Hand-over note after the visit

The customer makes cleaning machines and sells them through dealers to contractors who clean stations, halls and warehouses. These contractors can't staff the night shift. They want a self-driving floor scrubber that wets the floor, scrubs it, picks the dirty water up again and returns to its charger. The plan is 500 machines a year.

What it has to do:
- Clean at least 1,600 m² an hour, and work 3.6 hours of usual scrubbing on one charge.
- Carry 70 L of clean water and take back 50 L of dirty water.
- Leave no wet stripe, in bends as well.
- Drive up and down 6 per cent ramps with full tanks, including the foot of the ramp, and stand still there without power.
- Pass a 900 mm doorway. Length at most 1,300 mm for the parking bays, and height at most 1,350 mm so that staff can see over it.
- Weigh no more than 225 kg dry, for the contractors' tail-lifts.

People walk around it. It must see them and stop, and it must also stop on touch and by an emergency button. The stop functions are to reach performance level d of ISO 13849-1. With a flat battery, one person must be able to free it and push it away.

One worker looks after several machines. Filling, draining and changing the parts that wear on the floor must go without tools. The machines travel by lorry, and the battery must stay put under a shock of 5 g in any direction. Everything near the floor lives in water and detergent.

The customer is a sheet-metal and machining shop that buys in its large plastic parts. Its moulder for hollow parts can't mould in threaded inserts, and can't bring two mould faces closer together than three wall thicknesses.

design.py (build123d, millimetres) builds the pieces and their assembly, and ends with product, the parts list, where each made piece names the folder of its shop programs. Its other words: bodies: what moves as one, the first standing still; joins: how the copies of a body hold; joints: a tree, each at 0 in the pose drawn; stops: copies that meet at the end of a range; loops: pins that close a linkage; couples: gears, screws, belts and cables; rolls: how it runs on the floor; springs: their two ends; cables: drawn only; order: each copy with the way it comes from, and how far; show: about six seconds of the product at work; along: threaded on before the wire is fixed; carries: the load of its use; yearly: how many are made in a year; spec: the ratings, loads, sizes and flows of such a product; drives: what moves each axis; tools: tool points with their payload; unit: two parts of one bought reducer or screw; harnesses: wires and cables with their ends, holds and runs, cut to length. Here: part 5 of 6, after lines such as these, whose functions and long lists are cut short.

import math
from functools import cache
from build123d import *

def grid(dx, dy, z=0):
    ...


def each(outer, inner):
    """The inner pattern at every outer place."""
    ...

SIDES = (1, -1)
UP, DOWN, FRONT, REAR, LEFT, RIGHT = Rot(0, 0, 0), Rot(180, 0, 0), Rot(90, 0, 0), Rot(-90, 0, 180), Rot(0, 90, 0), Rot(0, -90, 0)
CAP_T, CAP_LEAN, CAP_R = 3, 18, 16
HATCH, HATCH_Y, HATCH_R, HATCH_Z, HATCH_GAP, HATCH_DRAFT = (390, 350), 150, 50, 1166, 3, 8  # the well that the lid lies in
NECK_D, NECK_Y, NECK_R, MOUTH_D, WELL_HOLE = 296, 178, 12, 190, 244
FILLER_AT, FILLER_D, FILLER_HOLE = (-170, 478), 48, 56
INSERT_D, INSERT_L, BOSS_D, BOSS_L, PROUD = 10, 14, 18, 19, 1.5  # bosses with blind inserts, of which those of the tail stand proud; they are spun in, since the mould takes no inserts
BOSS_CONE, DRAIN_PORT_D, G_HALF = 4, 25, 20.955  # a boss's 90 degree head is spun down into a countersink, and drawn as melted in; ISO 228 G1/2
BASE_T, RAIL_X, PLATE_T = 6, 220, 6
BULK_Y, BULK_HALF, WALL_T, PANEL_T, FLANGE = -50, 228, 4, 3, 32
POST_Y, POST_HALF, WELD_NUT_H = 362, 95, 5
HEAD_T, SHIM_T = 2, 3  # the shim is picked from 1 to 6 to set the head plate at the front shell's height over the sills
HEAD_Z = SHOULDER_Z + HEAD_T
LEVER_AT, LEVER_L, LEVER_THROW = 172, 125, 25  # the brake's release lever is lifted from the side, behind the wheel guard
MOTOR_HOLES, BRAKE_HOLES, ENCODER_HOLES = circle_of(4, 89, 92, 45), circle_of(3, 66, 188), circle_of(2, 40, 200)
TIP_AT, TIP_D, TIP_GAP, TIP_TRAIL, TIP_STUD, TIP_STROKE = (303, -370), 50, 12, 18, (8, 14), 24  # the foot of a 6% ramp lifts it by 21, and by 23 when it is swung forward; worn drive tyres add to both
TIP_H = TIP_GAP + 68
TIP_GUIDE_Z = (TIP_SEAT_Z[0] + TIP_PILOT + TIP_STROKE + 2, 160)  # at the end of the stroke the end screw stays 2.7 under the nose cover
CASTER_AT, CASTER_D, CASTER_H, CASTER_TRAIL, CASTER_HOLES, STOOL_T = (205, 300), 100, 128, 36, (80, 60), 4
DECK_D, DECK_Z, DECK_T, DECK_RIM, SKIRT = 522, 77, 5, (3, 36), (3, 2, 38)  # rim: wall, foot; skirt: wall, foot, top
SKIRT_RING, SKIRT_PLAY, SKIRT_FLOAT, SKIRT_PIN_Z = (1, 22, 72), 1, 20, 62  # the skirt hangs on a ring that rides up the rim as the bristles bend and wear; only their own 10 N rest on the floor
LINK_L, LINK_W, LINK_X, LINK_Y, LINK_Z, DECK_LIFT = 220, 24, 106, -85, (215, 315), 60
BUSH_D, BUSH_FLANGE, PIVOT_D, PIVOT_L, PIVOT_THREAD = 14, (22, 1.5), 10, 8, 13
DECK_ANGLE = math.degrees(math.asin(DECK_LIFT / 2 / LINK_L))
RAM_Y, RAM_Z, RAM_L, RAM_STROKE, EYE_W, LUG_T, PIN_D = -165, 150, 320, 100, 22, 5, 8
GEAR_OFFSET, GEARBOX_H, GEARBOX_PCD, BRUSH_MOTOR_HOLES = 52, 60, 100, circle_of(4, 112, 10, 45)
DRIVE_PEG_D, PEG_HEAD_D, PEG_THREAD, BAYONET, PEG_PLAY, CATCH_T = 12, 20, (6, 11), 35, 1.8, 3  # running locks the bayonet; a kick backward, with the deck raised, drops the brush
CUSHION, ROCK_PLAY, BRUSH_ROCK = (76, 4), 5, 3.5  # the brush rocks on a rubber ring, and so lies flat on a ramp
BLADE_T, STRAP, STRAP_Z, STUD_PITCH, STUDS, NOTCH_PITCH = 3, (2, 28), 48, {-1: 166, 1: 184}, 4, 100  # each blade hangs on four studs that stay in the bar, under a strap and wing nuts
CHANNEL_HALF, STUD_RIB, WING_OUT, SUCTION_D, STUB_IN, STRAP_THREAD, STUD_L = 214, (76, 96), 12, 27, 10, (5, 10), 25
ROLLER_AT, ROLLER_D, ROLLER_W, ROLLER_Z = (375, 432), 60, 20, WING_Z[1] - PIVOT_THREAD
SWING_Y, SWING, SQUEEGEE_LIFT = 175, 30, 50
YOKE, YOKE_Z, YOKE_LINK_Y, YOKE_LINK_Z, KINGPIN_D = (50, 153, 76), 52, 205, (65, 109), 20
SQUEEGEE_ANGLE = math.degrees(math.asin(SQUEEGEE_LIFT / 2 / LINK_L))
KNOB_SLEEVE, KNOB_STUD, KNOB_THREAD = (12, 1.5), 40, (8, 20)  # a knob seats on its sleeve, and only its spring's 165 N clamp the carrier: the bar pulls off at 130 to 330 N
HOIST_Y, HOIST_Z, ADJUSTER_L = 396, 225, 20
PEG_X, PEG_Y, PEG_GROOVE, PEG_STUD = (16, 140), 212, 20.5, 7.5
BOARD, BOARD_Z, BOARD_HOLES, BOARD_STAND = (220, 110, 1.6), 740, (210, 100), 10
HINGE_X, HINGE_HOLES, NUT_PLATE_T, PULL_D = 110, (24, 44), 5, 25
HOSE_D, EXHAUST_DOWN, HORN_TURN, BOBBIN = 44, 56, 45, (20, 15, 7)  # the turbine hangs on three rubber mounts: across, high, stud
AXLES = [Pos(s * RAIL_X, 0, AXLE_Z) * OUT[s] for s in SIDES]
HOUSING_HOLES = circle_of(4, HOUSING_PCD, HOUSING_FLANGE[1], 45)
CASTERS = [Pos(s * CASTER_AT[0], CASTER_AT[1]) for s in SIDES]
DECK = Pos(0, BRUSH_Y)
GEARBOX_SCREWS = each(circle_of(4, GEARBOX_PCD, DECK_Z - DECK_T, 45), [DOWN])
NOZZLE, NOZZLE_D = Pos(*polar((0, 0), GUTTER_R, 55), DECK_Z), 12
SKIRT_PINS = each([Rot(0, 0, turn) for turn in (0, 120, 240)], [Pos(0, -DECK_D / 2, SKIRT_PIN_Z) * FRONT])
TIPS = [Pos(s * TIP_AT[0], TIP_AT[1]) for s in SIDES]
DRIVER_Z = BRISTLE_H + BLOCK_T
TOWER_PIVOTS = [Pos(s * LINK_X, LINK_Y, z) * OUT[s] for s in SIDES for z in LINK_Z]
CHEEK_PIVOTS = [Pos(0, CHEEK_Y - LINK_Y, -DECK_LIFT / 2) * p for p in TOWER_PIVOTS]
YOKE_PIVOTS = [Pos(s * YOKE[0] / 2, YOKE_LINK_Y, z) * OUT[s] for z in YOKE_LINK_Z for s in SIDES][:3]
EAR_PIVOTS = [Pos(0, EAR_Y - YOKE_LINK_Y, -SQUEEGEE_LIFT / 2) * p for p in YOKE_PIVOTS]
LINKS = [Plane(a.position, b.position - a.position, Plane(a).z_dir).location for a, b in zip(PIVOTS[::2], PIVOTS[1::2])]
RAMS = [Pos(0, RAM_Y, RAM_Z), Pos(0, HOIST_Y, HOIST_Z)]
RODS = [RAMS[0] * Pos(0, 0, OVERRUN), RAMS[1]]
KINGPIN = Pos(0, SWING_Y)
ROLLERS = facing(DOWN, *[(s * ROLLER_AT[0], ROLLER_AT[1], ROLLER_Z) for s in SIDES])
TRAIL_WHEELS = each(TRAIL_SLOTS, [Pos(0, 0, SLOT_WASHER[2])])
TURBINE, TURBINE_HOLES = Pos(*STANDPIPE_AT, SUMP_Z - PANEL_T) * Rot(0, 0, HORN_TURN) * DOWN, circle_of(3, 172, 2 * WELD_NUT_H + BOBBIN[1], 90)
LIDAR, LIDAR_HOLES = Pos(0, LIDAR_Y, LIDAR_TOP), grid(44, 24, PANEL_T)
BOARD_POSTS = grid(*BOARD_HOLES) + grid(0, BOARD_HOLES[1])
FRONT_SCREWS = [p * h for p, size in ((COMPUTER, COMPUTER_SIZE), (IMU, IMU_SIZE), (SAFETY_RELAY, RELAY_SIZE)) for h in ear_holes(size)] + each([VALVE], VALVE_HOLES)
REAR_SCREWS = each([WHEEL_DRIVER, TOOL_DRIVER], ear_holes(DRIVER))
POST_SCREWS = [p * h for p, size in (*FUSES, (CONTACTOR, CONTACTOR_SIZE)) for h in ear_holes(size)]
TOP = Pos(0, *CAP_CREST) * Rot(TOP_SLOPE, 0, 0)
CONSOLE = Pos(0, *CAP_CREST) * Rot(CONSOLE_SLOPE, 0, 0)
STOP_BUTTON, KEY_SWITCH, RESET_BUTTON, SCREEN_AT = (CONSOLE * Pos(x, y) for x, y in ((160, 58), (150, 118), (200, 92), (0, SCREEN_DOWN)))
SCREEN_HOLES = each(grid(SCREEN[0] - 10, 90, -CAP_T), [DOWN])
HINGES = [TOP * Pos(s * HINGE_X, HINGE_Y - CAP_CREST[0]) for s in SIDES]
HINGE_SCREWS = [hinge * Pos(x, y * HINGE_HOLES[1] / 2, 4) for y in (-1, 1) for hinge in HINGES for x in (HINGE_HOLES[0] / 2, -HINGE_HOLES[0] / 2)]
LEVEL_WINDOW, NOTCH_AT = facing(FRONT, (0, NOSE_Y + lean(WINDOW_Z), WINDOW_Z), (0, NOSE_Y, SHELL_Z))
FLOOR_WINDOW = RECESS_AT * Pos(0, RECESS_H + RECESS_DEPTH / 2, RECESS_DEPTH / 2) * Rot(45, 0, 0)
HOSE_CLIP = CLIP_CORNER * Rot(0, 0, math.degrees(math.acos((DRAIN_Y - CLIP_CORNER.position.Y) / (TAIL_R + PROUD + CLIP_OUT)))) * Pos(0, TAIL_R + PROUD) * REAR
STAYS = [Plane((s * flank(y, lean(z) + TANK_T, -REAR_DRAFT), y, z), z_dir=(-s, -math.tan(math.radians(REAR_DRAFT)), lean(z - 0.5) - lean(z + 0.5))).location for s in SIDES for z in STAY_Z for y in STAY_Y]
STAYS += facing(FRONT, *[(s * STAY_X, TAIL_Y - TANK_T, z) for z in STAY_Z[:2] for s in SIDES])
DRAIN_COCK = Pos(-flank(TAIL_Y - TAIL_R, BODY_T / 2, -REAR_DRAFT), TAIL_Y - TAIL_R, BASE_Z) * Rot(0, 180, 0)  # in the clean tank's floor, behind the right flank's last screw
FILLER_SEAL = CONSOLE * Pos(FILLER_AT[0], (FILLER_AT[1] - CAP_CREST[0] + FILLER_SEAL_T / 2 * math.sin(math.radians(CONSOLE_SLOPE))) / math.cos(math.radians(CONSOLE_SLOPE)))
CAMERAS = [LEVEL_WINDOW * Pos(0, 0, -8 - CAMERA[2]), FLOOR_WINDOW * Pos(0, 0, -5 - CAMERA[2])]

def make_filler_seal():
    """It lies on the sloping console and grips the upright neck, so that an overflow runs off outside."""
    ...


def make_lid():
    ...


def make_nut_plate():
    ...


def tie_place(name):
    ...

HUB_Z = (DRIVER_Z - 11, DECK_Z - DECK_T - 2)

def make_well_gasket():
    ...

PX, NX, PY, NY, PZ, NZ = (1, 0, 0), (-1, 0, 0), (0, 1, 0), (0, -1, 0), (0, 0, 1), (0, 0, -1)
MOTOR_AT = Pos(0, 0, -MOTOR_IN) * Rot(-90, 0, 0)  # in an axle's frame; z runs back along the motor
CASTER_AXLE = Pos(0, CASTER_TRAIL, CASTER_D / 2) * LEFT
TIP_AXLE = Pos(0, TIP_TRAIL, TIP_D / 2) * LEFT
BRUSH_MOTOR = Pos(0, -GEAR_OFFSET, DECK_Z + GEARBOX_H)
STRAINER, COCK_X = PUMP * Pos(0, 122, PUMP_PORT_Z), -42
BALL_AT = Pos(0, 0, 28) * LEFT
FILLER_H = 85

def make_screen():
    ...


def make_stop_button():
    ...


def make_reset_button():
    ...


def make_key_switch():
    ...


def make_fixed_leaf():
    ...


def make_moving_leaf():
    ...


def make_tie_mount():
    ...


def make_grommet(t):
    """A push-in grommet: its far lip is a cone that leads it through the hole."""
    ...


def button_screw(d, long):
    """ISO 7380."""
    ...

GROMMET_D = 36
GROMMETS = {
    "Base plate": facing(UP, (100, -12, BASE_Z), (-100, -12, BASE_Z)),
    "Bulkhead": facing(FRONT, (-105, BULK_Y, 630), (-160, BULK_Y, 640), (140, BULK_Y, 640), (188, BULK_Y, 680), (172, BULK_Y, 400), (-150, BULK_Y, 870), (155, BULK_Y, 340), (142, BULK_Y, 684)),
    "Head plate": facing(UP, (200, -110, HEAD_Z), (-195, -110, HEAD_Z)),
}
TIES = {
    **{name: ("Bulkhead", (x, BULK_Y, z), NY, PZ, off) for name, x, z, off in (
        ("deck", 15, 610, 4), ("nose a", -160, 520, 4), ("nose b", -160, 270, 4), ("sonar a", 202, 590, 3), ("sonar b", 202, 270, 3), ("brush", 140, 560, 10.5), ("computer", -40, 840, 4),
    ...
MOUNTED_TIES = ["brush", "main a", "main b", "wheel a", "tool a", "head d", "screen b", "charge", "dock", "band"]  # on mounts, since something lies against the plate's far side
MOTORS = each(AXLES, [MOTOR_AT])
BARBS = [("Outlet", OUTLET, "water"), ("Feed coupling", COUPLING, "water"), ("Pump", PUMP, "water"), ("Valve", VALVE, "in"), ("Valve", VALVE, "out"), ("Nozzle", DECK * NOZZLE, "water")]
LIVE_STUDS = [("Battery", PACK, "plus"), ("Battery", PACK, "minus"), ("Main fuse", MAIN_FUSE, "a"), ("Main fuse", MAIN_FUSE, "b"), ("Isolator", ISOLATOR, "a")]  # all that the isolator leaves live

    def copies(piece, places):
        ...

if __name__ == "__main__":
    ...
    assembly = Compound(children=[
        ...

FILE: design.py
        Pos(0, NECK_Y, HATCH_Z - CAP_T) * DOWN * make_well_gasket(),  # Well gasket-1
        FILLER_SEAL * make_filler_seal(),  # Filler seal-1
        SCREEN_AT * make_screen(),  # Screen-1
        STOP_BUTTON * make_stop_button(),  # Stop button-1
        KEY_SWITCH * make_key_switch(),  # Key switch-1
        RESET_BUTTON * make_reset_button(),  # Reset button-1
        make_lid(),  # Lid-1
        *copies(make_fixed_leaf(), HINGES),  # Fixed leaf
        *copies(make_moving_leaf(), HINGES),  # Moving leaf
        *copies(button_screw(4, 12), HINGE_SCREWS),  # Hinge screw

        *copies(make_nut_plate(), [place * Pos(0, y * HINGE_HOLES[1] / 2, -CAP_T) for y in (-1, 1) for place in HINGES]),  # Nut plate
        *copies(make_tie_mount(), map(tie_place, MOUNTED_TIES)),  # Tie mount
        *copies(make_grommet(BASE_T), GROMMETS["Base plate"]),  # Base grommet
        *copies(make_grommet(WALL_T), GROMMETS["Bulkhead"]),  # Bulkhead grommet
        *copies(make_grommet(HEAD_T), GROMMETS["Head plate"]),  # Head grommet
    ])


# ======== The product
def made(material, finish, *names, **more):
    return {name: {"folder": name.lower().replace(" ", "_"), "material": material, "finish": finish, **more} for name in names}


def bought(what, finish, grams, **more):
    return {"bought": what, "finish": finish, "grams": grams, **more}


def threads(d, places, start, end, male=False):
    """Threads along the z of each place, from start to end."""
    pitch = {3: 0.5, 4: 0.7, 5: 0.8, 6: 1, 8: 1.25, 12: 1.5, 18: 1, G_HALF: 1.814, 22: 1}.get(d, 3)
    return [{"male": male, "d": d, "pitch": pitch, "from": point(p, 0, 0, start), "to": point(p, 0, 0, end)} for p in places]


def point(place, x=0, y=0, z=0):
    return [round(v, 3) for v in (place * Pos(x, y, z)).position]


def way(place, local=PZ):
    return [round(v, 6) for v in (place * Pos(local)).position - place.position]


def n(piece, first, last=None):
    """The names of copies first to last."""
    return [f"{piece}-{k}" for k in range(first, (last or first) + 1)]


def one(*pieces, k=1):
    return [f"{piece}-{k}" for piece in pieces]


def put(names, direction=None, travel=40):
    return {"put": names, "from": list(direction), "travel": travel} if direction else {"put": names}


def led(names, *moves):
    return {"put": names, "path": [list(move) for move in moves]}


def group(name, *steps):
    return {"group": name, "steps": list(steps)}


def hinge(name, on, moves, at, axis, **more):
    return {"name": name, "type": "hinge", "on": on, "moves": moves, "at": point(at), "axis": list(axis), **more}


def joined(how, piece, *others):
    return [[other, piece, how] for other in others]


STEEL, STAINLESS, ALUMINIUM, ACETAL = "mild steel S235", "stainless steel 304", "aluminium 6061-T6", "acetal (POM)"
GREY, BLACK = "#4a4a4d plastic", "black plastic"
WHEEL_MOTOR_UNIT = "brushless servo motor 24 V 300 W 3000 rpm, IP65, potted leads"
WHEEL_GEAR_UNIT = "right-angle planetary reducer 25:1, 20 mm keyed hollow shaft"
BRAKE_UNIT = "spring-applied brake 24 V 8 W, 0.8 Nm, with latching release lever that opens the coil's circuit"  # both hold 400 N; a 6% slope asks 190 with full tanks
BRUSH_MOTOR_UNIT = "DC motor 24 V 500 W 2900 rpm"
BRUSH_GEAR_UNIT = "helical gearbox 16:1, sealed 20 mm keyed stainless shaft on two ball bearings"
RAM_UNIT = "linear actuator 24 V 1.5 A 750 N 20 mm/s, 100 mm stroke, self-locking lead screw, Hall sensor, end switches, IP66"
TURBINE_UNIT = "bypass vacuum motor 24 V 400 W, 146 mm, 38 mm exhaust horn"
CASTER_UNIT = "swivel plate castor 100 mm, 120 kg"
DISC_UNIT = "disc brush 510 mm, polypropylene, with steel bayonet ring"
TIP_UNIT = "swivel castor 50 mm with stud M8 x 14, polyurethane tread, 60 kg"
STRAINER_UNIT = "bowl strainer, 50 mesh, with shut-off cock, quick-attach, 10 mm coupling stem"
DRAIN_UNIT = "ball cock G1/2 with 19 mm hose tail"
HINGE_UNIT = "torque hinge 40 x 60, 1.5 Nm, with stop at 100 degrees"
DOCK_UNIT = "docking contact plate, 2 poles, 60 V 40 A"
BOSS_UNIT = f"spin-weld boss {BOSS_D} mm with cone seat and moulded-in blind stainless insert M6"
INSERT_THREAD = threads(6, [Pos()], 0, 1.5 - INSERT_L)
PANEL_THREAD = threads(22, [Pos()], 0, -14, True)
HANDS = ((1, "left", PX, NX), (2, "right", NX, PX))  # copy, side, outward, inward

pieces = {
    **made(STEEL, "black paint", "Base plate", "Rail", "Bulkhead", "Rear post", "Shelf", "Link tower", "Actuator lug", "Hoist lug", "Caster stool", "Head plate", "Camera mast", "Lidar bracket",
           "Bumper lug", "Hood", "Sill", "Hood post", "Carrier", "Carrier ear", "Handle", "Anti tip leg", "Stop post", "Wheel bridge", "Mast brace", "Handle backing"),
    **made("structural steel S355", "black paint", "Bumper carrier", "Wheel guard", "Battery tray"),
    **made("aluminium 5052-H32", "black paint", "Nose cover"),
    **made(STEEL, "dark grey paint", "Service panel", "Fuse hatch"),
    **made(STEEL, "zinc steel", "Link", "Battery band", "Kingpin", "Head shim", "Body shim"),
    **made(STAINLESS, "black paint", "Deck plate", "Deck rim", "Deck cheek", "Deck lug", "Front strap", "Rear strap", "Skirt ring"),
    **made(STAINLESS, "stainless steel", "End washer", "Nut plate", "Dip tube", "Knob sleeve"),
    **made("stainless spring steel 301", "stainless steel", "Centring spring", "Tip spring", "Knob spring"),
    **made("stainless steel 303", "stainless steel", "Axle", "Clevis pin", "Drive peg"),
    **made(ALUMINIUM, "aluminium", "Bearing housing", "Bearing spacer", "Wheel rim", "Brush hub", "Yoke", "Suction stub", "Handle post", "Turbine inlet", "Tip plunger"),
    **made("aluminium A356", "aluminium", "Squeegee bar"),
    **made(ACETAL, "white plastic", "Link bush", "Yoke bush"),
    **made(ACETAL, "#2c3038 plastic", "End roller", "Support wheel"),
    **made("rubber NR", "#c8452c rubber", "Tyre"),
    **made("rubber NR", "#3a2226 rubber", "Front blade", "Rear blade"),  # drawn straight; at work their lips bend back by BLADE_FLEX
    **made("rubber EPDM", "black rubber", "Splash skirt", "Battery pad", "Brush cushion", "Filler seal"),
    **made("foam", "black rubber", "Turbine gasket", "Cover gasket", "Well gasket", "Bumper rubber"),  # closed-cell EPDM sponge with a skin
    **made("HDPE", GREY, "Body", "Tank stay", "Recovery tank", "Standpipe", "Drain stub", "Baffle"),
    **made("ABS", "#f1ede4 plastic", "Front shell", "Shell block", "Head block"),
    **made("ABS", GREY, "Top cap", "Lid"),
    **made("acrylic", "#2a5cf0 plastic", "Light band"),
    **made("acrylic", "#141014 plastic", "Camera window"),
    **made("acrylic", "clear", "Tank cover", "Cover plug"),
    **made("FR4", "green", "Control board"),
    **made(STEEL, "zinc steel", "Battery clamp"),

    "Wheel reducer": bought(WHEEL_GEAR_UNIT, "aluminium", 1600, threads=threads(8, HOUSING_HOLES, -16, -32) + threads(4, each([MOTOR_AT], MOTOR_HOLES), -6, -14)),
    "Reducer input": bought(WHEEL_GEAR_UNIT, "steel", 340),
    "Reducer output": bought(WHEEL_GEAR_UNIT, "steel", 530),
    "Wheel stator": bought(WHEEL_MOTOR_UNIT, "black paint", 1500, threads=threads(4, BRAKE_HOLES, -22, -32)),
    "Wheel rotor": bought(WHEEL_MOTOR_UNIT, "steel", 750),
    "Wheel brake": bought(BRAKE_UNIT, "zinc steel", 470, threads=threads(3, ENCODER_HOLES, -12, -19)),
    "Brake disc": bought(BRAKE_UNIT, "blackened steel", 50),
    "Brake lever": bought(BRAKE_UNIT, "blackened steel", 90),
    "Wheel encoder": bought("absolute magnetic shaft encoder 5 V, 4096 counts, RS-485, IP65", BLACK, 40),
    "Brush gearbox": bought(BRUSH_GEAR_UNIT, "aluminium", 1900, threads=threads(8, GEARBOX_SCREWS, -DECK_T, -20) + threads(5, each([BRUSH_MOTOR], BRUSH_MOTOR_HOLES), -10, -22)),
    "Brush spindle": bought(BRUSH_GEAR_UNIT, "stainless steel", 1300, threads=threads(6, [Pos(0, 0, HUB_Z[0])], 0.5, 16.5)),
    "Brush pinion": bought(BRUSH_GEAR_UNIT, "steel", 30),
    "Brush stator": bought(BRUSH_MOTOR_UNIT, "black paint", 4000),
    "Brush rotor": bought(BRUSH_MOTOR_UNIT, "copper", 2600),
    "Catch ring": bought(DISC_UNIT, "zinc steel", 130, material=STEEL),
    "Brush block": bought(DISC_UNIT, "#303030 plastic", 2300, material="PP"),
    "Bristles": bought(DISC_UNIT, "#d8d2c0 plastic", 600, material="PP"),
    "Actuator": bought(RAM_UNIT, "aluminium", 950),
    "Actuator rod": bought(RAM_UNIT, "stainless steel", 200),
    "Turbine": bought(TURBINE_UNIT, "zinc steel", 1600),
    "Impeller": bought(TURBINE_UNIT, "aluminium", 800),
    "Caster plate": bought(CASTER_UNIT, "zinc steel", 300),
    "Caster fork": bought(CASTER_UNIT, "zinc steel", 350),
    "Caster wheel": bought(CASTER_UNIT, "grey rubber", 280),
    "Tip race": bought(TIP_UNIT, "blackened steel", 50, threads=threads(TIP_STUD[0], [Pos(0, 0, TIP_H)], 0, TIP_STUD[1], True)),
    "Tip fork": bought(TIP_UNIT, "blackened steel", 75),
    "Tip wheel": bought(TIP_UNIT, "grey rubber", 45),
    "Fixed leaf": bought(HINGE_UNIT, BLACK, 20),
    "Moving leaf": bought(HINGE_UNIT, BLACK, 15),
    "Dock block": bought(DOCK_UNIT, BLACK, 80),
    "Dock contact": bought(DOCK_UNIT, "copper", 32),
    "Battery": bought("LiFePO4 battery 25.6 V 150 Ah with BMS, cell protection and thermistors, two charge ports, each with 40 A fuse and blocking diode, IP65", "#28405c plastic", 30000),
    "Computer": bought("fanless navigation computer 9-36 V 40 W with Wi-Fi and 4G", "aluminium", 1900),
    "IMU": bought("inertial unit, USB 5 V", "#c8641e paint", 40),
    "Wheel driver": bought("two-axis brushless servo driver 24 V 2 x 15 A (30 A peak), brake outputs, safe torque off, safe direction with limited speed, inrush limiter, CAN", "blackened steel", 600),
    "Tool driver": bought("two-channel DC motor driver 24 V 2 x 40 A with current sensing, safe torque off, inrush limiter, CAN", "blackened steel", 600),
    "Fuse block": bought("through-panel fuse block 32 V 125 A with lid, negative bus and rear terminals; fuses 40 A, 50 A and 7.5 A", BLACK, 300),
    "Contactor": bought("sealed DC contactor 150 A with mirror contact, coil 24 V 4 W", BLACK, 400),
    "Safety relay": bought("configurable safety relay 24 V 2 W: two-channel stop, 8k2 contact strip, monitored reset and contactor feedback in; four timed safe outputs, PL d", "#e0b018 plastic", 180),
    "Main fuse": bought("bolt-down fuse 32 V 100 A in through-panel holder with lid", "#a02820 plastic", 90),
    "Logic fuse": bought("bolt-down fuse 32 V 5 A in through-panel holder with lid", "#a02820 plastic", 80),
    "Isolator": bought("battery isolator switch 48 V 150 A, 22 mm panel mount", "#b82018 plastic", 160, threads=PANEL_THREAD),
    "Charge socket": bought("charging socket 2 poles 30 A with cap, 22 mm panel mount", BLACK, 40, threads=PANEL_THREAD),
    "Lidar": bought("2D lidar 270 degrees 25 m, 9-28 V 4 W, Ethernet", "#1c1e22 paint", 250, threads=threads(3, LIDAR_HOLES, -PANEL_T, -10)),
    "Depth camera": bought("stereo depth camera, USB 3, 5 V 2 W", "aluminium", 75, threads=threads(3, grid(45, 0), 0, 6)),
    "Sonar": bought("ultrasonic range sensor 5 V, M18 x 1 barrel, M8 plug, IP67", BLACK, 15, threads=threads(18, [Pos()], 0, -22, True)),
    "Sonar nut": bought("panel nut M18 x 1", "chrome", 6, threads=threads(18, [Pos()], 0, 4)),
    "Screen": bought("8 inch touch screen with speaker, HDMI and USB 5 V 5 W, IP65 front", "#101216 plastic", 520, threads=threads(3, SCREEN_HOLES, -CAP_T, -9)),
    "Stop button": bought("emergency stop button 22 mm, two break contacts 24 V 3 A, M8 plug", "#d01818 plastic", 60, threads=PANEL_THREAD),
    "Key switch": bought("key switch 22 mm, 24 V 3 A, M8 plug", "chrome", 55, threads=PANEL_THREAD),
    "Reset button": bought("flush push button 22 mm, one make contact 24 V 1 A, M8 plug", "#2458b8 plastic", 35, threads=PANEL_THREAD),
    "Terminal boot": bought("insulating boot for an M8 stud and lug", "#a02820 rubber", 4, material="rubber EPDM"),
    "Panel nut": bought("panel nut M22 x 1", "chrome", 8, threads=threads(22, [Pos()], 0, 4)),
    "LED strip": bought("side-emitting blue LED strip 24 V 8 W in silicone", "#6f9bff plastic", 110, material="silicone"),
    "Bumper switch": bought("contact strip 24 V for bumpers, 120 mm, two circuits, each with 8k2 end resistor", "black rubber", 520, material="rubber"),
    "Level switch": bought("side-mounted float level switch 24 V, barbed 16 mm stem, M8 plug", "white plastic", 25),
    "Port seal": bought("top-hat tank seal for a 16 mm stem in a 22 mm hole", "black rubber", 4, material="rubber EPDM"),
    "Pump": bought("diaphragm pump 24 V 30 W, 3 L/min", BLACK, 700),
    "Strainer": bought(STRAINER_UNIT, "clear", 85),
    "Strainer cock": bought(STRAINER_UNIT, "#2458b8 plastic", 10),
    "Drain cock": bought(DRAIN_UNIT, BLACK, 35, threads=threads(G_HALF, [Pos()], 0, -11, True)),
    "Drain lever": bought(DRAIN_UNIT, "#2458b8 plastic", 10),
    "Drain port": bought("spin-weld port G1/2 with cone seat", GREY, 3, material="HDPE", threads=threads(G_HALF, [Pos()], 0, -11)),
    "Ear clamp": bought("ear hose clamp 14.5, stainless", "stainless steel", 3),  # drawn in one with the hose's wall under it
    "Inlet O-ring": bought("O-ring 37.5 x 3.55 EPDM", "black rubber", 1.5, material="rubber EPDM"),
    "Debris basket": bought("mesh basket 70 x 69 with 43 mm socket", "#e0b018 plastic", 45, material="PP"),
    "Valve": bought("solenoid water valve 24 V 5 W, normally shut, 10 mm barbs", "white plastic", 150),
    "Nozzle": bought("bulkhead hose nipple 10 mm, M12 x 1.5", "brass", 22, threads=threads(NOZZLE_D, [Pos()], 0, -14, True)),
    "Nozzle nut": bought("bulkhead nut M12 x 1.5", "brass", 8, threads=threads(NOZZLE_D, [Pos()], 0, 7)),
    "Outlet": bought("tank elbow, barbed 16 mm stem, for 10 mm hose", "white plastic", 14, material="PP"),
    "Tank elbow": bought("weld-in tank elbow for 38 mm hose", BLACK, 60, material="HDPE"),
    "Riser": bought("riser bend with 38 mm socket", BLACK, 90, material="HDPE"),
    "Float cage": bought("standpipe hood 50 mm with ball float shut-off in mesh cage", "white plastic", 70, material="PP"),
    "Filler neck": bought("spin-weld filler neck 48 mm", BLACK, 50, material="HDPE", threads=threads(FILLER_D, [Pos()], FILLER_H + 12, FILLER_H, True)),
    "Filler cap": bought("vented filler cap 48 mm", "#2458b8 plastic", 18, material="PP", threads=threads(FILLER_D, [Pos()], 0, 12)),
    "Hose cuff": bought("cuff for 38 mm suction hose", "black rubber", 30, material="rubber"),
    "Elbow cuff": bought("60 degree cuff for 38 mm suction hose", "black rubber", 35, material="rubber"),
    "Drain hose": bought("ribbed drain hose 38 mm", "black rubber", 260, material="rubber"),
    "Exhaust hose": bought("air hose 36 x 4, 250 long", "black rubber", 150, material="rubber EPDM"),
    "Tail hose": bought("air hose 36 x 4, 280 long", "black rubber", 165, material="rubber EPDM"),
    "Silencer": bought("in-line blower silencer 76 x 230, foam-lined, 38 mm spigots", BLACK, 320, material="PP"),
    "Silencer clip": bought("pipe clip 76 mm", BLACK, 16, material="PP"),
    "Turbine mount": bought("rubber bobbin mount 20 x 15, M6 stud and M6 socket", "black rubber", 16, threads=threads(6, [Pos()], 0, -BOBBIN[2], True) + threads(6, [Pos(0, 0, BOBBIN[1])], 0, -8)),
    "Demister": bought("open-pore foam filter sleeve 74 x 84, 20 ppi", "#303030 rubber", 4, material="foam"),
    "Feed coupling": bought("valved quick coupling with thumb latch and O-ring, 10 mm barb", "white plastic", 14, material=ACETAL),
    "Thumb screw": bought("knurled thumb screw DIN 464 M5 x 10, stainless", "stainless steel", 16, threads=threads(5, [Pos()], 0, -10, True)),
    "Hose clamp": bought("worm-drive hose clamp 40-60, stainless", "stainless steel", 25),
    "Drain plug": bought("expanding drain plug 38 mm", "#e0b018 plastic", 40, material="PP"),
    "Hose clip": bought("pipe clip 44 mm", BLACK, 10, material="PP"),
    "Skirt band": bought("band clamp 12 mm with over-centre hand latch, black stainless", "blackened steel", 160, flexible=True),
    "Tilt link": bought("turnbuckle link M8 with two 10 mm rod ends and lock nuts, stainless", "stainless steel", 190),
    "Buffer": bought("rubber sleeve 35 x 30 for a 25 mm post", "black rubber", 18, material="rubber"),
    "Spring peg": bought("anchor post for tension springs, M6, stainless", "stainless steel", 15, threads=threads(6, [Pos()], 0, -PEG_STUD, True)),
    "Rope adjuster": bought("cable adjuster M6 x 20 with swaged nipple for 3 mm wire rope, stainless", "stainless steel", 9, threads=threads(6, [Pos()], -ADJUSTER_L, 0, True)),
    "Seal nut": bought("sealing cap nut M8 with flange and O-ring, stainless", "stainless steel", 14, threads=threads(8, [Pos()], 0, 13.5)),
    **{name: bought(f"star knob 44 mm, stainless stud M8 x {stud}", BLACK, 32, threads=threads(8, [Pos()], 0, -stud, True)) for name, stud in (("Knob", KNOB_STUD), ("Cover knob", 20))},
    "Knob washer": {"bought": "ISO7089 M12", "finish": "stainless steel"},
    "Cap washer": bought("stainless washer M6 with bonded rubber lip", "stainless steel", 1),
    "Tie mount": bought("self-adhesive cable tie mount 28 x 28", BLACK, 2, material="PA6"),
    "Handle plug": bought("ribbed tube plug 25 x 2", BLACK, 4, material="LDPE"),  # its ribs are drawn folded flat
    **{f"{name} grommet": bought(f"grommet {GROMMET_D} mm for {t} mm sheet", "black rubber", 6, material="rubber") for name, t in (("Base", BASE_T), ("Bulkhead", WALL_T), ("Head", HEAD_T))},

    "Bearing outer ring": {"bought": "BEARING 6004"},
    "Bearing inner ring": {"bought": "BEARING 6004"},
    "Lip seal": bought("shaft seal 25 x 37 x 7 NBR", "black rubber", 8, material="rubber NBR"),
    "Circlip": bought("retaining ring (circlip) DIN 471 20 x 1.2", "blackened steel", 2, material="spring steel"),
    "Bore circlip": bought("retaining ring (circlip) DIN 472 42 x 1.75", "blackened steel", 6, material="spring steel"),
    "Key": bought("parallel key DIN 6885 A 6 x 6 x 20", "steel", 5),
    "Pivot screw": bought("shoulder screw ISO 7379 10 x 8, M8, stainless", "stainless steel", 19, threads=threads(8, [Pos()], 0, -PIVOT_THREAD, True)),
    "Roller axle": bought("cantilever axle 10 x 25 on M8 x 13, with clip groove and hexagon socket, stainless", "stainless steel", 20, threads=threads(8, [Pos()], 0, -PIVOT_THREAD, True)),
    "Roller clip": bought("push-on spring clip with finger tab for an 8 mm groove, stainless", "stainless steel", 3, material="spring steel"),
    "Tank boss": bought(BOSS_UNIT, GREY, 4, material="HDPE"),
    "Tank insert": bought(BOSS_UNIT, "stainless steel", 6, threads=INSERT_THREAD),
    "Board spacer": bought("hexagon spacer M3 x 10, male and female", "brass", 2, threads=threads(3, [Pos()], BOARD_STAND, BOARD_STAND - 7.2) + threads(3, [Pos()], 0, -WALL_T, True)),
    "Cap spacer": bought("hexagon spacer M6 x 55, male and female, stainless", "stainless steel", 36, threads=threads(6, [Pos(0, 0, HATCH_Z - CAP_T - HEAD_Z)], 0, -14.4) + threads(6, [Pos()], 0, -10, True)),
    "Weld nut": bought("weld nut DIN 929 M6, unplated", "steel", 3, material=STEEL, threads=threads(6, [Pos()], 0, WELD_NUT_H)),
    "Washer": {"bought": "ISO7089 M8", "finish": "stainless steel"},
    "Blade stud": {"bought": f"ISO4026 M5x{STUD_L}", "finish": "stainless steel"},  # set for good in sealing thread locker
    "Wing nut": {"bought": "DIN315 M5", "finish": "stainless steel"},
    "Clinch nut": {"bought": "CLINCH M5"},
    "Skirt screw": {"bought": "ISO4762 M5x6", "finish": "stainless steel"},
    "E-clip": {"bought": "DIN6799 6"},
    "Peg screw": {"bought": "ISO10642 M6x16", "finish": "stainless steel"},
    "Slot washer": {"bought": "ISO7089 M8", "finish": "stainless steel"},
    **{f"{name} nut": {"bought": f"ISO4032 {size}", "finish": "stainless steel"} for name, size in (("Pivot", "M8"), ("Roller", "M8"), ("Caster", "M8"), ("Small", "M4"))},
    "Block insert": {"bought": "INSERT M6x8"},
    "Nut": {"bought": "ISO4032 M6"},
    # But for knobs and wing nuts, every screw, nut and roller axle of the running gear, deck and squeegee, and of the battery's band and clamp, is fitted with medium thread locker
    **{f"{name} screw": {"bought": f"ISO4762 {size}"} for name, size in (("Drive", "M8x30"), ("Kingpin", "M6x16"), ("Hood", "M6x110"))},
    **{f"{name} screw": {"bought": f"ISO7380 {size}", "finish": "stainless steel"} for name, size in (
        ("End", "M6x16"), ("Caster", "M8x16"), ("Gearbox", "M8x16"), ("Brace", "M5x8"), ("Clip", "M6x8"), ("Band", "M6x12"), ("Clamp", "M6x12"), ("Foot", "M5x10"), ("Turbine", "M6x12"), ("Unit", "M4x8"), ("Board", "M3x8"), ("Sensor", "M3x8"),
        ("Bumper", "M6x30"), ("Body", "M6x16"), ("Tank", "M6x12"), ("Panel", "M6x12"), ("Dock", "M4x20"), ("Handle", "M8x20"), ("Backing", "M8x16"), ("Head", "M6x20"), ("Shell", "M6x12"), ("Bridge", "M5x12"), ("Cap", "M6x12"), ("Hinge", "M4x12"),
        ("Motor", "M4x12"), ("Brake", "M4x30"), ("Encoder", "M3x16"), ("Flange", "M5x20"), ("Guard", "M5x8"))},
}

LINK_BODIES = ["deck link 1", "deck link 2", "deck link 3", "deck link 4", "squeegee link 1", "squeegee link 2"]
bodies = {
    "frame": one("Base plate"),
    **{f"{side} wheel": one("Axle", "Circlip", "Reducer output", "Wheel rim", "Tyre", "End washer", "End screw", k=k) + n("Key", 2 * k - 1, 2 * k) + n("Bearing inner ring", 2 * k - 1, 2 * k) for k, side, *_ in HANDS},
    **{f"{side} {piece.lower()}": n(piece, k) for piece in ("Caster fork", "Caster wheel", "End roller", "Support wheel", "Tip fork", "Brake lever") for k, side, *_ in HANDS},
    **{f"{side} tip plunger": one("Tip plunger", "Tip race", "Tip spring", k=k) + one("End washer", "End screw", k=k + 4) for k, side, *_ in HANDS},
    **{f"{side} anti-tip wheel": n("Tip wheel", k) for k, side, *_ in HANDS},
    **{f"{side} wheel rotor": one("Wheel rotor", "Reducer input", "Brake disc", k=k) for k, side, *_ in HANDS},
    **{body: n("Link", k) + n("Link bush", 2 * k - 1, 2 * k) for k, body in enumerate(LINK_BODIES, 1)},
    "deck": one("Deck plate", "Deck rim", "Nozzle", "Nozzle nut", "Brush gearbox", "Brush stator", "Clevis pin", "E-clip") + n("Deck cheek", 1, 2) + n("Deck lug", 1, 2) + n("Gearbox screw", 1, 4)
    + n("Flange screw", 1, 4) + n("Ear clamp", 6) + n("Pivot screw", 1, 8)[1::2] + n("Pivot nut", 5, 8) + n("Skirt screw", 1, 3),
    "skirt": one("Skirt ring", "Splash skirt", "Skirt band"),
    "brush": one("Brush spindle", "Brush hub", "Brush cushion") + n("Key", 5) + one("End washer", "End screw", k=3) + n("Drive peg", 1, 3) + n("Peg screw", 1, 3),
    "brush disc": one("Brush block", "Bristles", "Catch ring"),
    "strainer cock": one("Strainer cock"),
    "drain lever": one("Drain lever"),
    "brush rotor": one("Brush rotor", "Brush pinion"),
    "deck actuator": one("Actuator"),
    "deck rod": one("Actuator rod"),
    "squeegee rod": n("Actuator rod", 2),
    "yoke": one("Yoke") + n("Yoke bush", 1, 2) + n("Spring peg", 1, 2) + n("Pivot screw", 9, 14)[::2],
    "tilt link": one("Tilt link"),
    "squeegee": one("Carrier", "Squeegee bar", "Front blade", "Rear blade", "Front strap", "Rear strap", "Suction stub", "Dip tube", "Elbow cuff", "Rope adjuster") + n("Carrier ear", 1, 2) + n("Blade stud", 1, 2 * STUDS) + n("Wing nut", 1, 2 * STUDS) + n("Knob", 1, 2)
    + n("Roller axle", 1, 4) + n("Roller clip", 1, 4) + n("Pivot screw", 9, 14)[1::2] + n("Pivot nut", 9, 11) + n("Slot washer", 1, 2) + n("Roller nut", 1, 2) + n("Nut", 5)
    + one("Wheel bridge") + n("Bridge screw", 1, 4) + n("Knob sleeve", 1, 2) + n("Knob washer", 1, 2) + n("Knob spring", 1, 2),
    "impeller": one("Impeller"),
    "lid": one("Lid") + n("Moving leaf", 1, 2) + n("Hinge screw", 5, 8) + n("Nut plate", 3, 4),
}

BLOCKS = n("Shell block", 1, 2) + n("Head block", 1, 2)
joins = [
    # MIG fillets on the frame, bumper, hood and carrier; TIG on the deck; spin welds in the tanks
    *joined("weld", "Base plate-1", *one("Bulkhead", "Rear post", "Battery tray"), *n("Rail", 1, 2), *n("Link tower", 1, 2), *n("Caster stool", 1, 2), *n("Anti tip leg", 1, 2), *n("Stop post", 1, 2)),
    *joined("weld", "Bulkhead-1", "Shelf-1", *n("Link tower", 1, 2), *n("Actuator lug", 1, 2)),
    *joined("weld", "Rear post-1", "Shelf-1", *n("Hoist lug", 1, 2), *n("Weld nut", 9, 10)),
    *joined("weld", "Shelf-1", *n("Weld nut", 1, 3)),
    *joined("weld", "Bulkhead-1", *n("Weld nut", 4, 6)),
    *joined("weld", "Camera mast-1", *n("Weld nut", 7, 8)),
    *joined("weld", "Deck plate-1", "Deck rim-1", *n("Deck cheek", 1, 2), *n("Deck lug", 1, 2)),
    *joined("weld", "Carrier-1", *n("Carrier ear", 1, 2)),
    *joined("weld", "Bumper carrier-1", *n("Bumper lug", 1, 4)),
    *joined("weld", "Hood-1", *n("Sill", 1, 2)),
    # Stays, bosses, drain port and filler neck are spin-welded, and the body is then tried with air at 0.1 bar. Hot air and rod weld drain stub, riser and elbow from outside, and standpipe and baffle through the mouth
    *joined("weld", "Recovery tank-1", *one("Standpipe", "Baffle", "Riser", "Drain stub"), *n("Tank boss", 14, 19)),
    *joined("weld", "Tank elbow-1", "Riser-1"),
    *joined("weld", "Body-1", *one("Filler neck", "Drain port"), *n("Tank boss", 1, 13), *n("Tank stay", 1, len(STAYS))),
    *[join for k in (1, 2) for join in (
        *joined("press", f"Bearing housing-{k}", f"Lip seal-{k}", *n("Bearing outer ring", 2 * k - 1, 2 * k)), *joined("press", f"Axle-{k}", *n("Bearing inner ring", 2 * k - 1, 2 * k)), [f"Tyre-{k}", f"Wheel rim-{k}", "overmould"],  # seats k5 and K7 are drawn at their nominal size
        [f"Circlip-{k}", f"Axle-{k}", "snap"], [f"Bore circlip-{k}", f"Bearing housing-{k}", "snap"], *joined("press", f"Wheel rotor-{k}", *one("Reducer input", "Brake disc", k=k)))],  # the reducer grips the rotor by a clamp collar, and the brake by a square hub
    *joined("press", "Brush rotor-1", "Brush pinion-1"),  # keyed inside the gearbox
    *joined("press", "Pump-1", "Strainer-1"),  # an O-ring port with a sliding clip
    *joined("press", "Skirt ring-1", "Splash skirt-1"),  # it is the band that presses it on
    *joined("rests", "Recovery tank-1", "Cover gasket-1"),  # at work the vacuum draws the cover down with 170 N, and squeezes the foam; the lid clears its knob by 2, and will not shut on a cocked cover
    *[[f"Link bush-{k}", f"Link-{(k + 1) // 2}", "press"] for k in range(1, 13)],
    *joined("press", "Yoke-1", *n("Yoke bush", 1, 2)),
    *[join for k in (1, 2) for join in joined("press", f"Anti tip leg-{k}", *n("Yoke bush", 2 * k + 1, 2 * k + 2))],
    *joined("glue", "Brush hub-1", "Brush cushion-1"),
    *[[f"Ear clamp-{k}", f"{unit}-1", "crimp"] for k, (unit, *_) in enumerate(BARBS, 1)],
    *joined("clamp", "Splash skirt-1", "Skirt band-1"),
    *joined("clamp", "Hose cuff-1", "Hose clamp-1"),
    *joined("clamp", "Drain hose-1", "Hose clamp-2"),
    *[[f"Buffer-{k}", f"Stop post-{k}", "press"] for k in (1, 2)],
    *joined("press", "Exhaust hose-1", "Turbine-1", "Silencer-1"),
    *joined("press", "Silencer-1", "Tail hose-1"),
    *joined("clamp", "Silencer-1", *n("Silencer clip", 1, 2)),
    *joined("snap", "Strainer-1", "Feed coupling-1"),
    *[[f"Roller clip-{k}", f"Roller axle-{k}", "snap"] for k in range(1, 5)],
    *joined("press", "Float cage-1", "Demister-1"),
    *joined("press", "Service panel-1", *n("Clinch nut", 1, 2)),
    *[[f"Terminal boot-{k}", f"{unit}-1", "press"] for k, (unit, *_) in enumerate(LIVE_STUDS, 1)],
    *joined("glue", "Suction stub-1", "Squeegee bar-1", "Dip tube-1"),
    *joined("press", "Suction stub-1", "Elbow cuff-1"),
    *joined("press", "Tank elbow-1", "Hose cuff-1"),
    *joined("press", "Drain hose-1", "Drain stub-1", "Drain plug-1"),  # the plug is spread by its own lever
    *joined("press", "Standpipe-1", "Float cage-1"),  # pulls off for cleaning; under the cover it cannot rise out of its socket
    *joined("press", "Riser-1", "Debris basket-1"),
    *joined("press", "Port seal-1", "Body-1", "Outlet-1"),
    *joined("press", "Port seal-2", "Body-1", "Level switch-1"),
    *joined("press", "Port seal-3", "Recovery tank-1", "Level switch-2"),
    *joined("glue", "Tank cover-1", "Cover gasket-1", "Cover plug-1"),
    *joined("glue", "Turbine gasket-1", "Turbine-1", "Turbine inlet-1"),
    *joined("glue", "Battery band-1", *n("Battery pad", 1, 2)),
    *joined("glue", "Battery clamp-1", *n("Battery pad", 3, 4)),
    *joined("glue", "Bumper switch-1", "Bumper carrier-1", "Bumper rubber-1"),
    *joined("press", "Handle-1", *n("Handle plug", 1, 2)),
    *joined("glue", "Front shell-1", *n("Camera window", 1, 2), *BLOCKS),
    *[[f"Block insert-{k}", block, "press"] for k, block in enumerate(BLOCKS, 1)],  # melted in hot
    *joined("glue", "Top cap-1", *one("Light band", "Well gasket", "Filler seal"), *n("Nut plate", 1, 2)),
    *joined("glue", "Lid-1", *n("Nut plate", 3, 4)),
    *joined("glue", "Head plate-1", "LED strip-1"),
    *[[f"Tie mount-{k}", f"{TIES[name][0]}-1", "glue"] for k, name in enumerate(MOUNTED_TIES, 1)],
]

# Deck and squeegee also sink below 0 as the floor dips and they wear. What is set with a spanner (tilt link, support wheels, rope) or unscrewed by hand (knobs, filler cap) has no joint
joints = [
    *[joint for k, side, out, _ in HANDS for joint in (
        hinge(f"{side} wheel", "frame", f"{side} wheel", AXLES[k - 1] * Pos(0, 0, 20), PX),
        hinge(f"{side} wheel rotor", "frame", f"{side} wheel rotor", AXLES[k - 1] * MOTOR_AT * Pos(0, 0, 126), PY),
        hinge(f"{side} brake release", "frame", f"{side} brake lever", MOTORS[k - 1] * Pos(0, 0, LEVER_AT), (0, -out[0], 0), range=[0, LEVER_THROW], holds_by=one("Wheel brake", "Brake lever", k=k)),
        {"name": f"{side} tip stroke", "type": "slide", "on": "frame", "moves": f"{side} tip plunger", "at": point(TIPS[k - 1], z=sum(TIP_GUIDE_Z) / 2), "axis": PZ, "range": [0, TIP_STROKE]},
        hinge(f"{side} tip swivel", f"{side} tip plunger", f"{side} tip fork", TIPS[k - 1] * Pos(0, 0, TIP_H - 9.5), PZ),
        hinge(f"{side} anti-tip wheel", f"{side} tip fork", f"{side} anti-tip wheel", TIPS[k - 1] * TIP_AXLE, PX),
        hinge(f"{side} caster swivel", "frame", f"{side} caster fork", CASTERS[k - 1] * Pos(0, 0, CASTER_H - 16), PZ),
        hinge(f"{side} caster wheel", f"{side} caster fork", f"{side} caster wheel", CASTERS[k - 1] * CASTER_AXLE, PX))],
    hinge("deck actuator", "frame", "deck actuator", RAMS[0] * Pos(0, 0, RAM_L), PX, range=[-2, 2]),
    {"name": "deck lift", "type": "slide", "on": "deck actuator", "moves": "deck rod", "at": point(RAMS[0], z=140), "axis": PZ, "range": [0, DECK_LIFT]},  # the rod also runs OVERRUN below 0, while the deck stays on the floor
    *[hinge(body, "frame", body, pivot, NX, range=[0, 2 * DECK_ANGLE]) for body, pivot in zip(LINK_BODIES, TOWER_PIVOTS)],
    hinge("deck level", "deck link 1", "deck", CHEEK_PIVOTS[0], PX, range=[0, 2 * DECK_ANGLE]),
    {"name": "skirt float", "type": "slide", "on": "deck", "moves": "skirt", "at": point(DECK, z=SKIRT_PIN_Z), "axis": PZ, "range": [0, SKIRT_FLOAT], "holds_by": "load"},
    hinge("brush", "deck", "brush", DECK * Pos(0, 0, DECK_Z + 10), PZ),
    {"name": "brush rock", "type": "ball", "on": "brush", "moves": "brush disc", "at": point(DECK, z=DRIVER_Z - CATCH_T / 2), "axis": PZ, "range": {"tilt": [-BRUSH_ROCK, BRUSH_ROCK], "lean": [-BRUSH_ROCK, BRUSH_ROCK], "turn": [0, 2 * PEG_PLAY]}, "slack": True, "after": {"deck lift": DECK_LIFT}},  # captive between the cushion and the pegs' heads, with ROCK_PLAY
    hinge("brush rotor", "deck", "brush rotor", DECK * BRUSH_MOTOR * Pos(0, 0, 80), PZ),
    hinge("squeegee swing", "frame", "yoke", KINGPIN * Pos(0, 0, YOKE_Z + YOKE[2] / 2), PZ, range=[-SWING, SWING]),  # on the floor; the rope draws it to the middle before it lifts
    {"name": "squeegee lift", "type": "slide", "on": "frame", "moves": "squeegee rod", "at": point(RAMS[1], z=140), "axis": PZ, "range": [0, RAM_STROKE]},
    *[hinge(body, "yoke", body, pivot, PX, range=[0, 2 * SQUEEGEE_ANGLE]) for body, pivot in zip(LINK_BODIES[4:] + ["tilt link"], YOKE_PIVOTS)],
    hinge("squeegee level", "squeegee link 1", "squeegee", EAR_PIVOTS[0], NX, range=[0, 2 * SQUEEGEE_ANGLE]),
    *[hinge(f"{side} {wheel}", "squeegee", f"{side} {wheel}", places[k - 1] * Pos(0, 0, ROLLER_W / 2), axis) for wheel, places, axis in (("end roller", ROLLERS, PZ), ("support wheel", TRAIL_WHEELS, PX)) for k, side, *_ in HANDS],
    hinge("strainer cock", "frame", "strainer cock", STRAINER * Pos(COCK_X, 0), NZ, range=[0, 90], holds_by=one("Strainer", "Strainer cock")),
    hinge("drain cock", "frame", "drain lever", DRAIN_COCK * BALL_AT, NX, range=[0, 90], holds_by=one("Drain cock", "Drain lever")),
    hinge("turbine", "frame", "impeller", TURBINE * Pos(0, 0, 110), PZ),
    hinge("lid", "frame", "lid", HINGES[0] * Pos(0, 0, 5), PX, range=[0, 100], holds_by=["Fixed leaf-1", "Moving leaf-1"]),
]

loops = [
    *[{"between": [body, "deck"], "at": point(pivot), "axis": PX} for body, pivot in zip(LINK_BODIES[1:4], CHEEK_PIVOTS[1:])],
    {"between": ["deck rod", "deck"], "at": point(RODS[0]), "axis": PX},  # the pin at the top of its slot
    *[{"between": [body, "squeegee"], "at": point(pivot), "axis": PX} for body, pivot in zip(("squeegee link 2", "tilt link"), EAR_PIVOTS[1:])],
]

def wheel_steps(k, side, out, inward):
    key_way = way(AXLES[k - 1], PX)
    return [
        group(f"{side} hub", put(n("Bearing housing", k)), put(one("Bearing outer ring", "Bearing inner ring", k=2 * k), inward, 60), put(n("Axle", k), out, 100),  # onto an anvil under the inner ring
              put(n("Bearing spacer", k), inward, 80), put(one("Bearing outer ring", "Bearing inner ring", k=2 * k - 1), inward, 60),  # by a sleeve on both rings
              put(n("Bore circlip", k), inward, 45), put(n("Circlip", k), inward, 45), put(n("Lip seal", k), out, 50), put(n("Key", 2 * k - 1, 2 * k), key_way, 60)),
        put([f"@{side} hub"], out, 150),
        group(f"{side} drive", put(one("Wheel reducer", "Reducer input", "Reducer output", k=k)), put(one("Wheel stator", "Wheel rotor", k=k), PY), put(n("Motor screw", 4 * k - 3, 4 * k), PY, 130),
              put(one("Wheel brake", "Brake disc", "Brake lever", k=k), PY), put(n("Brake screw", 3 * k - 2, 3 * k), PY), put(n("Wheel encoder", k), PY), put(n("Encoder screw", 2 * k - 1, 2 * k), PY)),
        led([f"@{side} drive"], (45 * inward[0], 0, 0), (0, 0, -150)),
        put(n("Drive screw", 4 * k - 3, 4 * k), out),
        group(f"{side} wheel", put(n("Wheel rim", k)), {"put": n("Tyre", k), "in_place": "poured"}),
        put([f"@{side} wheel"], out, 120), put(n("End washer", k), out), put(n("End screw", k), out), put(n("Wheel guard", k), out, 120), put(n("Guard screw", 2 * k - 1, 2 * k), NZ, 150),
        put(one("Caster plate", "Caster fork", "Caster wheel", k=k), NZ), put(n("Caster screw", 4 * k - 3, 4 * k), NZ, 20), put(n("Caster nut", 4 * k - 3, 4 * k), PZ, 15),
        put(n("Yoke bush", 2 * k + 1), NZ), put(n("Yoke bush", 2 * k + 2), PZ, 50),
        group(f"{side} plunger", put(n("Tip plunger", k)), put(one("Tip race", "Tip fork", "Tip wheel", k=k), NZ), put(n("Tip spring", k), PZ, 100)),
        put([f"@{side} plunger"], NZ, 100), put(n("End washer", k + 4), PZ), put(n("End screw", k + 4), PZ),
    ]


def link_steps(k):
    out = way(LINKS[k - 1])
    return [group(f"link {k}", put(n("Link", k)), put(n("Link bush", 2 * k - 1, 2 * k), way(LINKS[k - 1], NZ))), led([f"@link {k}"], *([(3 * out[0], 0, 0), (0, 0, 30), (300 * out[0], 0, 0)] if k < 5 else [(12 * out[0], 0, 0), (0, 0, -120)])), put(n("Pivot screw", 2 * k - 1, 2 * k), out, 30)]


def bosses(first, last, direction):
    return [put(one("Tank boss", "Tank insert", k=k), direction) for k in range(first, last + 1)]


# It is built on a stand, with the main fuse's link out until the hatch goes on. In service, two thumb screws open the way to the isolator and all fuses; the top cap lifts off, and then the front shell bares the computer and board.
# For battery, drivers, pump and turbine: isolator off and main fuse out; unplug the service panel through its hatch, and level switch and feed coupling through the base plate; the drained body then slides back with its cock and handle
order = [
    # Frame
    put(one("Base plate")), put(n("Rail", 1, 2) + n("Caster stool", 1, 2) + n("Anti tip leg", 1, 2) + n("Stop post", 1, 2), NZ), put(one("Battery tray"), PZ), put(one("Bulkhead", "Rear post"), PZ), put(one("Shelf"), PY, 480), put(n("Weld nut", 1, 6), NZ),
    put(n("Link tower", 1, 2) + n("Actuator lug", 1, 2), NY), put(n("Hoist lug", 1, 2) + n("Weld nut", 9, 10), PY),
    put(n("Base grommet", 1, len(GROMMETS["Base plate"])) + n("Tie mount", 10), PZ), put(n("Bulkhead grommet", 1, len(GROMMETS["Bulkhead"])) + n("Tie mount", 1), NY), put(n("Tie mount", 2, 3), NX, 200), put(n("Tie mount", 4, 5), PX, 300), put(n("Tie mount", 8, 9), PY),
    # Running gear
    *[step for hand in HANDS for step in wheel_steps(*hand)],
    # Squeegee linkage
    put(one("Kingpin"), NZ), put(n("Kingpin screw", 1, 4), NZ), put(n("Spring peg", 3, 4) + n("Buffer", 1, 2), NZ),
    group("yoke", put(one("Yoke")), put(n("Yoke bush", 1), NZ), put(n("Yoke bush", 2) + n("Spring peg", 1, 2), PZ)),
    put(["@yoke"], NZ, 120), put(n("End washer", 4), NZ), put(n("End screw", 4), NZ), put(n("Centring spring", 1, 2), PY),
    group("carrier", put(one("Carrier")), put(n("Carrier ear", 1, 2), NZ), put(n("Nut", 5), NZ), put(one("Rope adjuster"), NZ)),
    *link_steps(5)[:2], put(n("Pivot screw", 9), PX, 30), put(["@carrier"], PY, 200), put(n("Pivot screw", 10), PX, 30), *link_steps(6), put(one("Tilt link"), PX, 15), put(n("Pivot screw", 13, 14), PX, 30),
    put(n("Pivot nut", 9, 11)[::2], NX, 10), put(n("Pivot nut", 10), PX, 10),
    put(one("Actuator", "Actuator rod", k=2), PY, 80), put(n("Clevis pin", 3), PX), put(n("E-clip", 3), PZ, 15),
    # Lidar
    group("lidar", put(one("Lidar bracket")), put(one("Lidar"), NY, 90), put(n("Sensor screw", 1, 4), PZ)), put(["@lidar"], PZ), put(n("Foot screw", 5, 6), PZ),
    put(n("Hood post", 1, 2), PZ), put(n("Hood screw", 1, 2), NZ, 115),
    # Scrub deck
    group("hub", put(one("Brush hub")), put(one("Brush cushion") + n("Drive peg", 1, 3), NZ), put(n("Peg screw", 1, 3), PZ)),
    group("skirt", put(one("Skirt ring")), put(one("Splash skirt"), NZ), put(one("Skirt band"), NZ, 60)),
    group("deck", put(one("Deck plate")), put(one("Deck rim"), NZ), put(n("Deck cheek", 1, 2) + n("Deck lug", 1, 2), PZ), put(one("Nozzle"), PZ), put(one("Nozzle nut"), NZ), put(n("Ear clamp", 6), PZ),
          put(one("Brush gearbox", "Brush spindle", "Brush pinion"), PZ, 280), put(one("Brush stator", "Brush rotor"), PZ, 200), put(n("Flange screw", 1, 4), PZ, 200),
          put(n("Gearbox screw", 1, 4), NZ), put(n("Key", 5), PX, 15), put(["@hub"], NZ), put(n("End washer", 3), NZ), put(n("End screw", 3), NZ),
          put(["@skirt"], NZ, 80), *[put(n("Skirt screw", k), way(pin), 20) for k, pin in enumerate(SKIRT_PINS, 1)], put(one("Actuator", "Actuator rod"), PZ), put(one("Clevis pin"), PX), put(one("E-clip"), PZ, 15)),
    put(["@deck"], NZ, 500), put(n("Clevis pin", 2), PX), put(n("E-clip", 2), PZ, 15), *[step for k in range(1, 5) for step in link_steps(k)],
    *[put(n("Pivot nut", 2 * k - 1, 2 * k) + n("Pivot nut", 2 * k + 3, 2 * k + 4), inward, 15) for k, _, _, inward in HANDS],
    # Hood and bumper
    group("hood", put(one("Hood")), put(n("Sill", 1, 2), PZ), put(n("Sonar", 1), PX), put(n("Sonar", 2), NX), put(n("Sonar nut", 1), NX), put(n("Sonar nut", 2), PX)), put(n("Hood post", 3, 4), PZ), put(["@hood"], PZ, 150), put(n("Nut", 1, 2), PZ),
    group("bumper", put(one("Bumper carrier")), put(n("Bumper lug", 1, 4), PZ), put(one("Bumper switch"), NY, 480), put(one("Bumper rubber"), NY, 480)),
    put(["@bumper"], NY, 480), put(one("Nose cover"), NY, 300), put(n("Bumper screw", 1, 4), PZ),
    # Water, vacuum and electrics
    group("pump", put(one("Pump")), put(one("Strainer", "Strainer cock"), PY), put(one("Feed coupling"), PZ), put(n("Ear clamp", 2, 3), PZ)), put(["@pump"], PZ, 80), led(n("Foot screw", 1, 4), (0, 0, 100), (300, 0, 0)),
    group("turbine", put(one("Turbine", "Impeller")), *[put(one(piece), PZ) for piece in ("Turbine gasket", "Turbine inlet", "Inlet O-ring")]),
    led(n("Turbine mount", 1, 3), (0, 0, -40), (-450, 0, 0)), led(["@turbine"], (0, 0, -70), (-450, 0, 0)), led(n("Turbine screw", 1, 3), (0, 0, -200), (-450, 0, 0)),
    put(n("Silencer clip", 1, 2), NX, 300), put(n("Clip screw", 1, 2), NX, 300), led(one("Silencer"), (0, 0, -165), (-300, 0, 0)), put(one("Tail hose"), NZ, 450), {"put": one("Exhaust hose"), "in_place": "threaded"},
    led(one("Computer", "IMU", "Safety relay", "Valve") + n("Board spacer", 1, len(BOARD_POSTS)), (0, -20, 0), (520, 0, 0)), led(n("Unit screw", 1, len(FRONT_SCREWS)), (0, -95, 0), (520, 0, 0)),
    put(n("Ear clamp", 4), PX, 300), put(n("Ear clamp", 5), NY, 450), put(one("Control board"), NY, 520), put(n("Board screw", 1, len(BOARD_POSTS)), NY, 520),
    led(one("Wheel driver", "Tool driver"), (0, 45, 0), (-600, 0, 0)), led(n("Unit screw", len(FRONT_SCREWS) + 1, len(FRONT_SCREWS + REAR_SCREWS)), (0, 80, 0), (-600, 0, 0)),
    led(one("Fuse block", "Logic fuse", "Main fuse", "Isolator", "Contactor"), (0, -40, 0), (600, 0, 0)), put(one("Panel nut"), PY, 150),
    led(n("Unit screw", len(FRONT_SCREWS + REAR_SCREWS) + 1, len(FRONT_SCREWS + REAR_SCREWS + POST_SCREWS)), (0, -70, 0), (600, 0, 0)),
    group("intake", put(one("Float cage")), put(one("Demister"), NZ, 100)),
    group("recovery tank", put(one("Recovery tank")), *bosses(14, 17, NZ), *bosses(18, 19, PZ), put(n("Port seal", 3), NY), put(n("Level switch", 2), NY, 50),
          led(one("Riser"), (0, -25, 0), (0, -30, 120), (0, -150, 210), (0, 0, 100)), put(one("Tank elbow", "Drain stub"), PY, 120), put(one("Standpipe"), NZ, 340), put(one("Baffle"), PZ, 200), put(one("Debris basket"), PZ, 180), put(["@intake"], PZ, 200)),
    put(["@recovery tank"], PZ, 350), put(n("Tank screw", 1, 4), NZ),
    led(one("Battery"), (0, 0, 45), (-560, 0, 0)), group("battery clamp", put(one("Battery clamp")), put(n("Battery pad", 3, 4), NZ)),
    led(["@battery clamp"], (0, 0, 10), (0, -40, 0), (-600, 0, 0)), led(n("Clamp screw", 1, 2), (0, -60, 0), (-600, 0, 0)),
    group("battery band", put(one("Battery band")), put(n("Battery pad", 1, 2), NZ, 220)),
    led(["@battery band"], (0, 0, 230), (-600, 0, 0)), led(n("Band screw", 1, 2), (0, 0, 240), (-600, 0, 0)),
    led(n("Terminal boot", 1, 2), (0, 0, 40), (-600, 0, 0)), led(n("Terminal boot", 3, 5), (0, -40, 0), (-600, 0, 0)),
    # Body
    group("body", put(one("Body")), put(one("Filler neck"), PZ), *bosses(1, 4, NZ), *bosses(5, 8, PZ), *bosses(9, 12, PY), *bosses(13, 13, way(HOSE_CLIP)),
          *[put(n("Tank stay", k + 1, k + 2), way(STAYS[k]), 70) for k in range(0, len(STAYS), 2)], put(one("Drain port"), NZ), put(one("Drain cock", "Drain lever"), NZ), put(n("Port seal", 1, 2), NY), put(one("Outlet", "Level switch"), NY, 50), put(one("Ear clamp"), PZ),
          put(n("Handle post", 1, 2), PY, 120), put(one("Handle backing"), NY), put(n("Backing screw", 1, 2), NY)),
    put(["@body"], PY, 700), put(n("Body screw", 1, 4), NZ), put(one("Hose clip"), way(HOSE_CLIP)), put(n("Panel screw", 5), way(HOSE_CLIP), 60),
    group("service panel", put(one("Service panel")), put(n("Clinch nut", 1, 2), NY), put(one("Charge socket") + n("Sonar", 3, 4), PY), put(one("Dock block") + n("Dock contact", 1, 2), PY),
          put(n("Dock screw", 1, 2), PY), put(n("Panel nut", 2) + n("Sonar nut", 3, 4) + n("Small nut", 1, 2), NY)),
    put(["@service panel"], PY, 80), put(n("Panel screw", 1, 4), PY), put(one("Fuse hatch"), PY), put(n("Thumb screw", 1, 2), PY),
    group("drain hose", put(one("Drain hose")), put(one("Drain plug"), PZ), put(n("Hose clamp", 2), NY)), put(["@drain hose"], PY, 110),
    group("cuff", put(one("Hose cuff")), put(one("Hose clamp"), PZ)), put(["@cuff"], NZ),
    group("handle", put(one("Handle")), put(n("Handle plug", 1), PX), put(n("Handle plug", 2), NX)), *[put(names, PY, 70) for names in (["@handle"], n("Washer", 1, 2), n("Handle screw", 1, 2))],
    # Head
    group("mast", put(one("Camera mast")), put(n("Weld nut", 7, 8), NZ, 15), put(n("Depth camera", 2), way(CAMERAS[1])), put(n("Sensor screw", 7, 8), way(CAMERAS[1], NZ), 12)),
    group("head", put(one("Head plate")), put(["@mast"], NZ), put(n("Head screw", 1, 2) + one("LED strip") + n("Tie mount", 6, 7) + n("Cap spacer", 1, 2) + n("Head grommet", 1, len(GROMMETS["Head plate"])), PZ), put(n("Nut", 3, 4), NZ)),
    put(one("Head shim") + n("Body shim", 1, 4), PZ), put(["@head"], PZ, 300), put(n("Body shim", 5, 8), PZ), put(n("Head screw", 3, 9) + n("Cap spacer", 3, 4), PZ),
    led(one("Mast brace"), (65, 0, 0), (0, -520, 0)), put(n("Brace screw", 1, 2), NY), led(n("Brace screw", 3, 4), (0, -90, 0), (350, 0, 0)),
    put(one("Depth camera"), NY), *[led(n("Sensor screw", k), (0, 15, 0), (s * 300, 0, 0)) for k, s in enumerate(SIDES, 5)],
    # Covers
    *[group(f"block {k}", put([block]), put(n("Block insert", k), NZ if k < 3 else PZ)) for k, block in enumerate(BLOCKS, 1)],
    group("shell", put(one("Front shell")), *[put([f"@block {k}"], NX if k % 2 else PX) for k in range(1, 5)], put(n("Camera window", 1), way(LEVEL_WINDOW)), put(n("Camera window", 2), way(FLOOR_WINDOW))),
    put(["@shell"], NY, 450), put(n("Shell screw", 1, 2), PZ), put(n("Hood screw", 3, 4), NZ, 115),
    group("cap", put(one("Top cap")), put(one("Light band", "Well gasket"), NZ, 70), put(one("Screen", "Stop button", "Key switch", "Reset button", "Filler seal"), way(CONSOLE), 60), put(n("Sensor screw", 9, 12) + n("Panel nut", 3, 5), way(CONSOLE, NZ), 120), put(n("Nut plate", 1, 2), way(TOP, NZ), 100)),
    put(["@cap"], PZ, 120), put(n("Cap washer", 1, 4), PZ, 15), put(n("Cap screw", 1, 4), PZ, 15), put(one("Filler cap"), PZ),
    group("tank cover", put(one("Tank cover")), put(one("Cover gasket", "Cover plug"), NZ), put(one("Cover knob"), PZ), put(one("Seal nut"), NZ)), put(["@tank cover"], PZ, 80),
    group("lid", put(one("Lid")), put(n("Nut plate", 3, 4), way(TOP, NZ))), put(["@lid"], PZ, 60), *[put(one("Fixed leaf", "Moving leaf", k=k), PZ) for k in (1, 2)], put(n("Hinge screw", 1, 8), way(TOP)),
    # Tools
    {**put(one("Brush block", "Bristles", "Catch ring"), NZ, 60), "turn": {"at": point(DECK), "axis": PZ, "angle": BAYONET}},
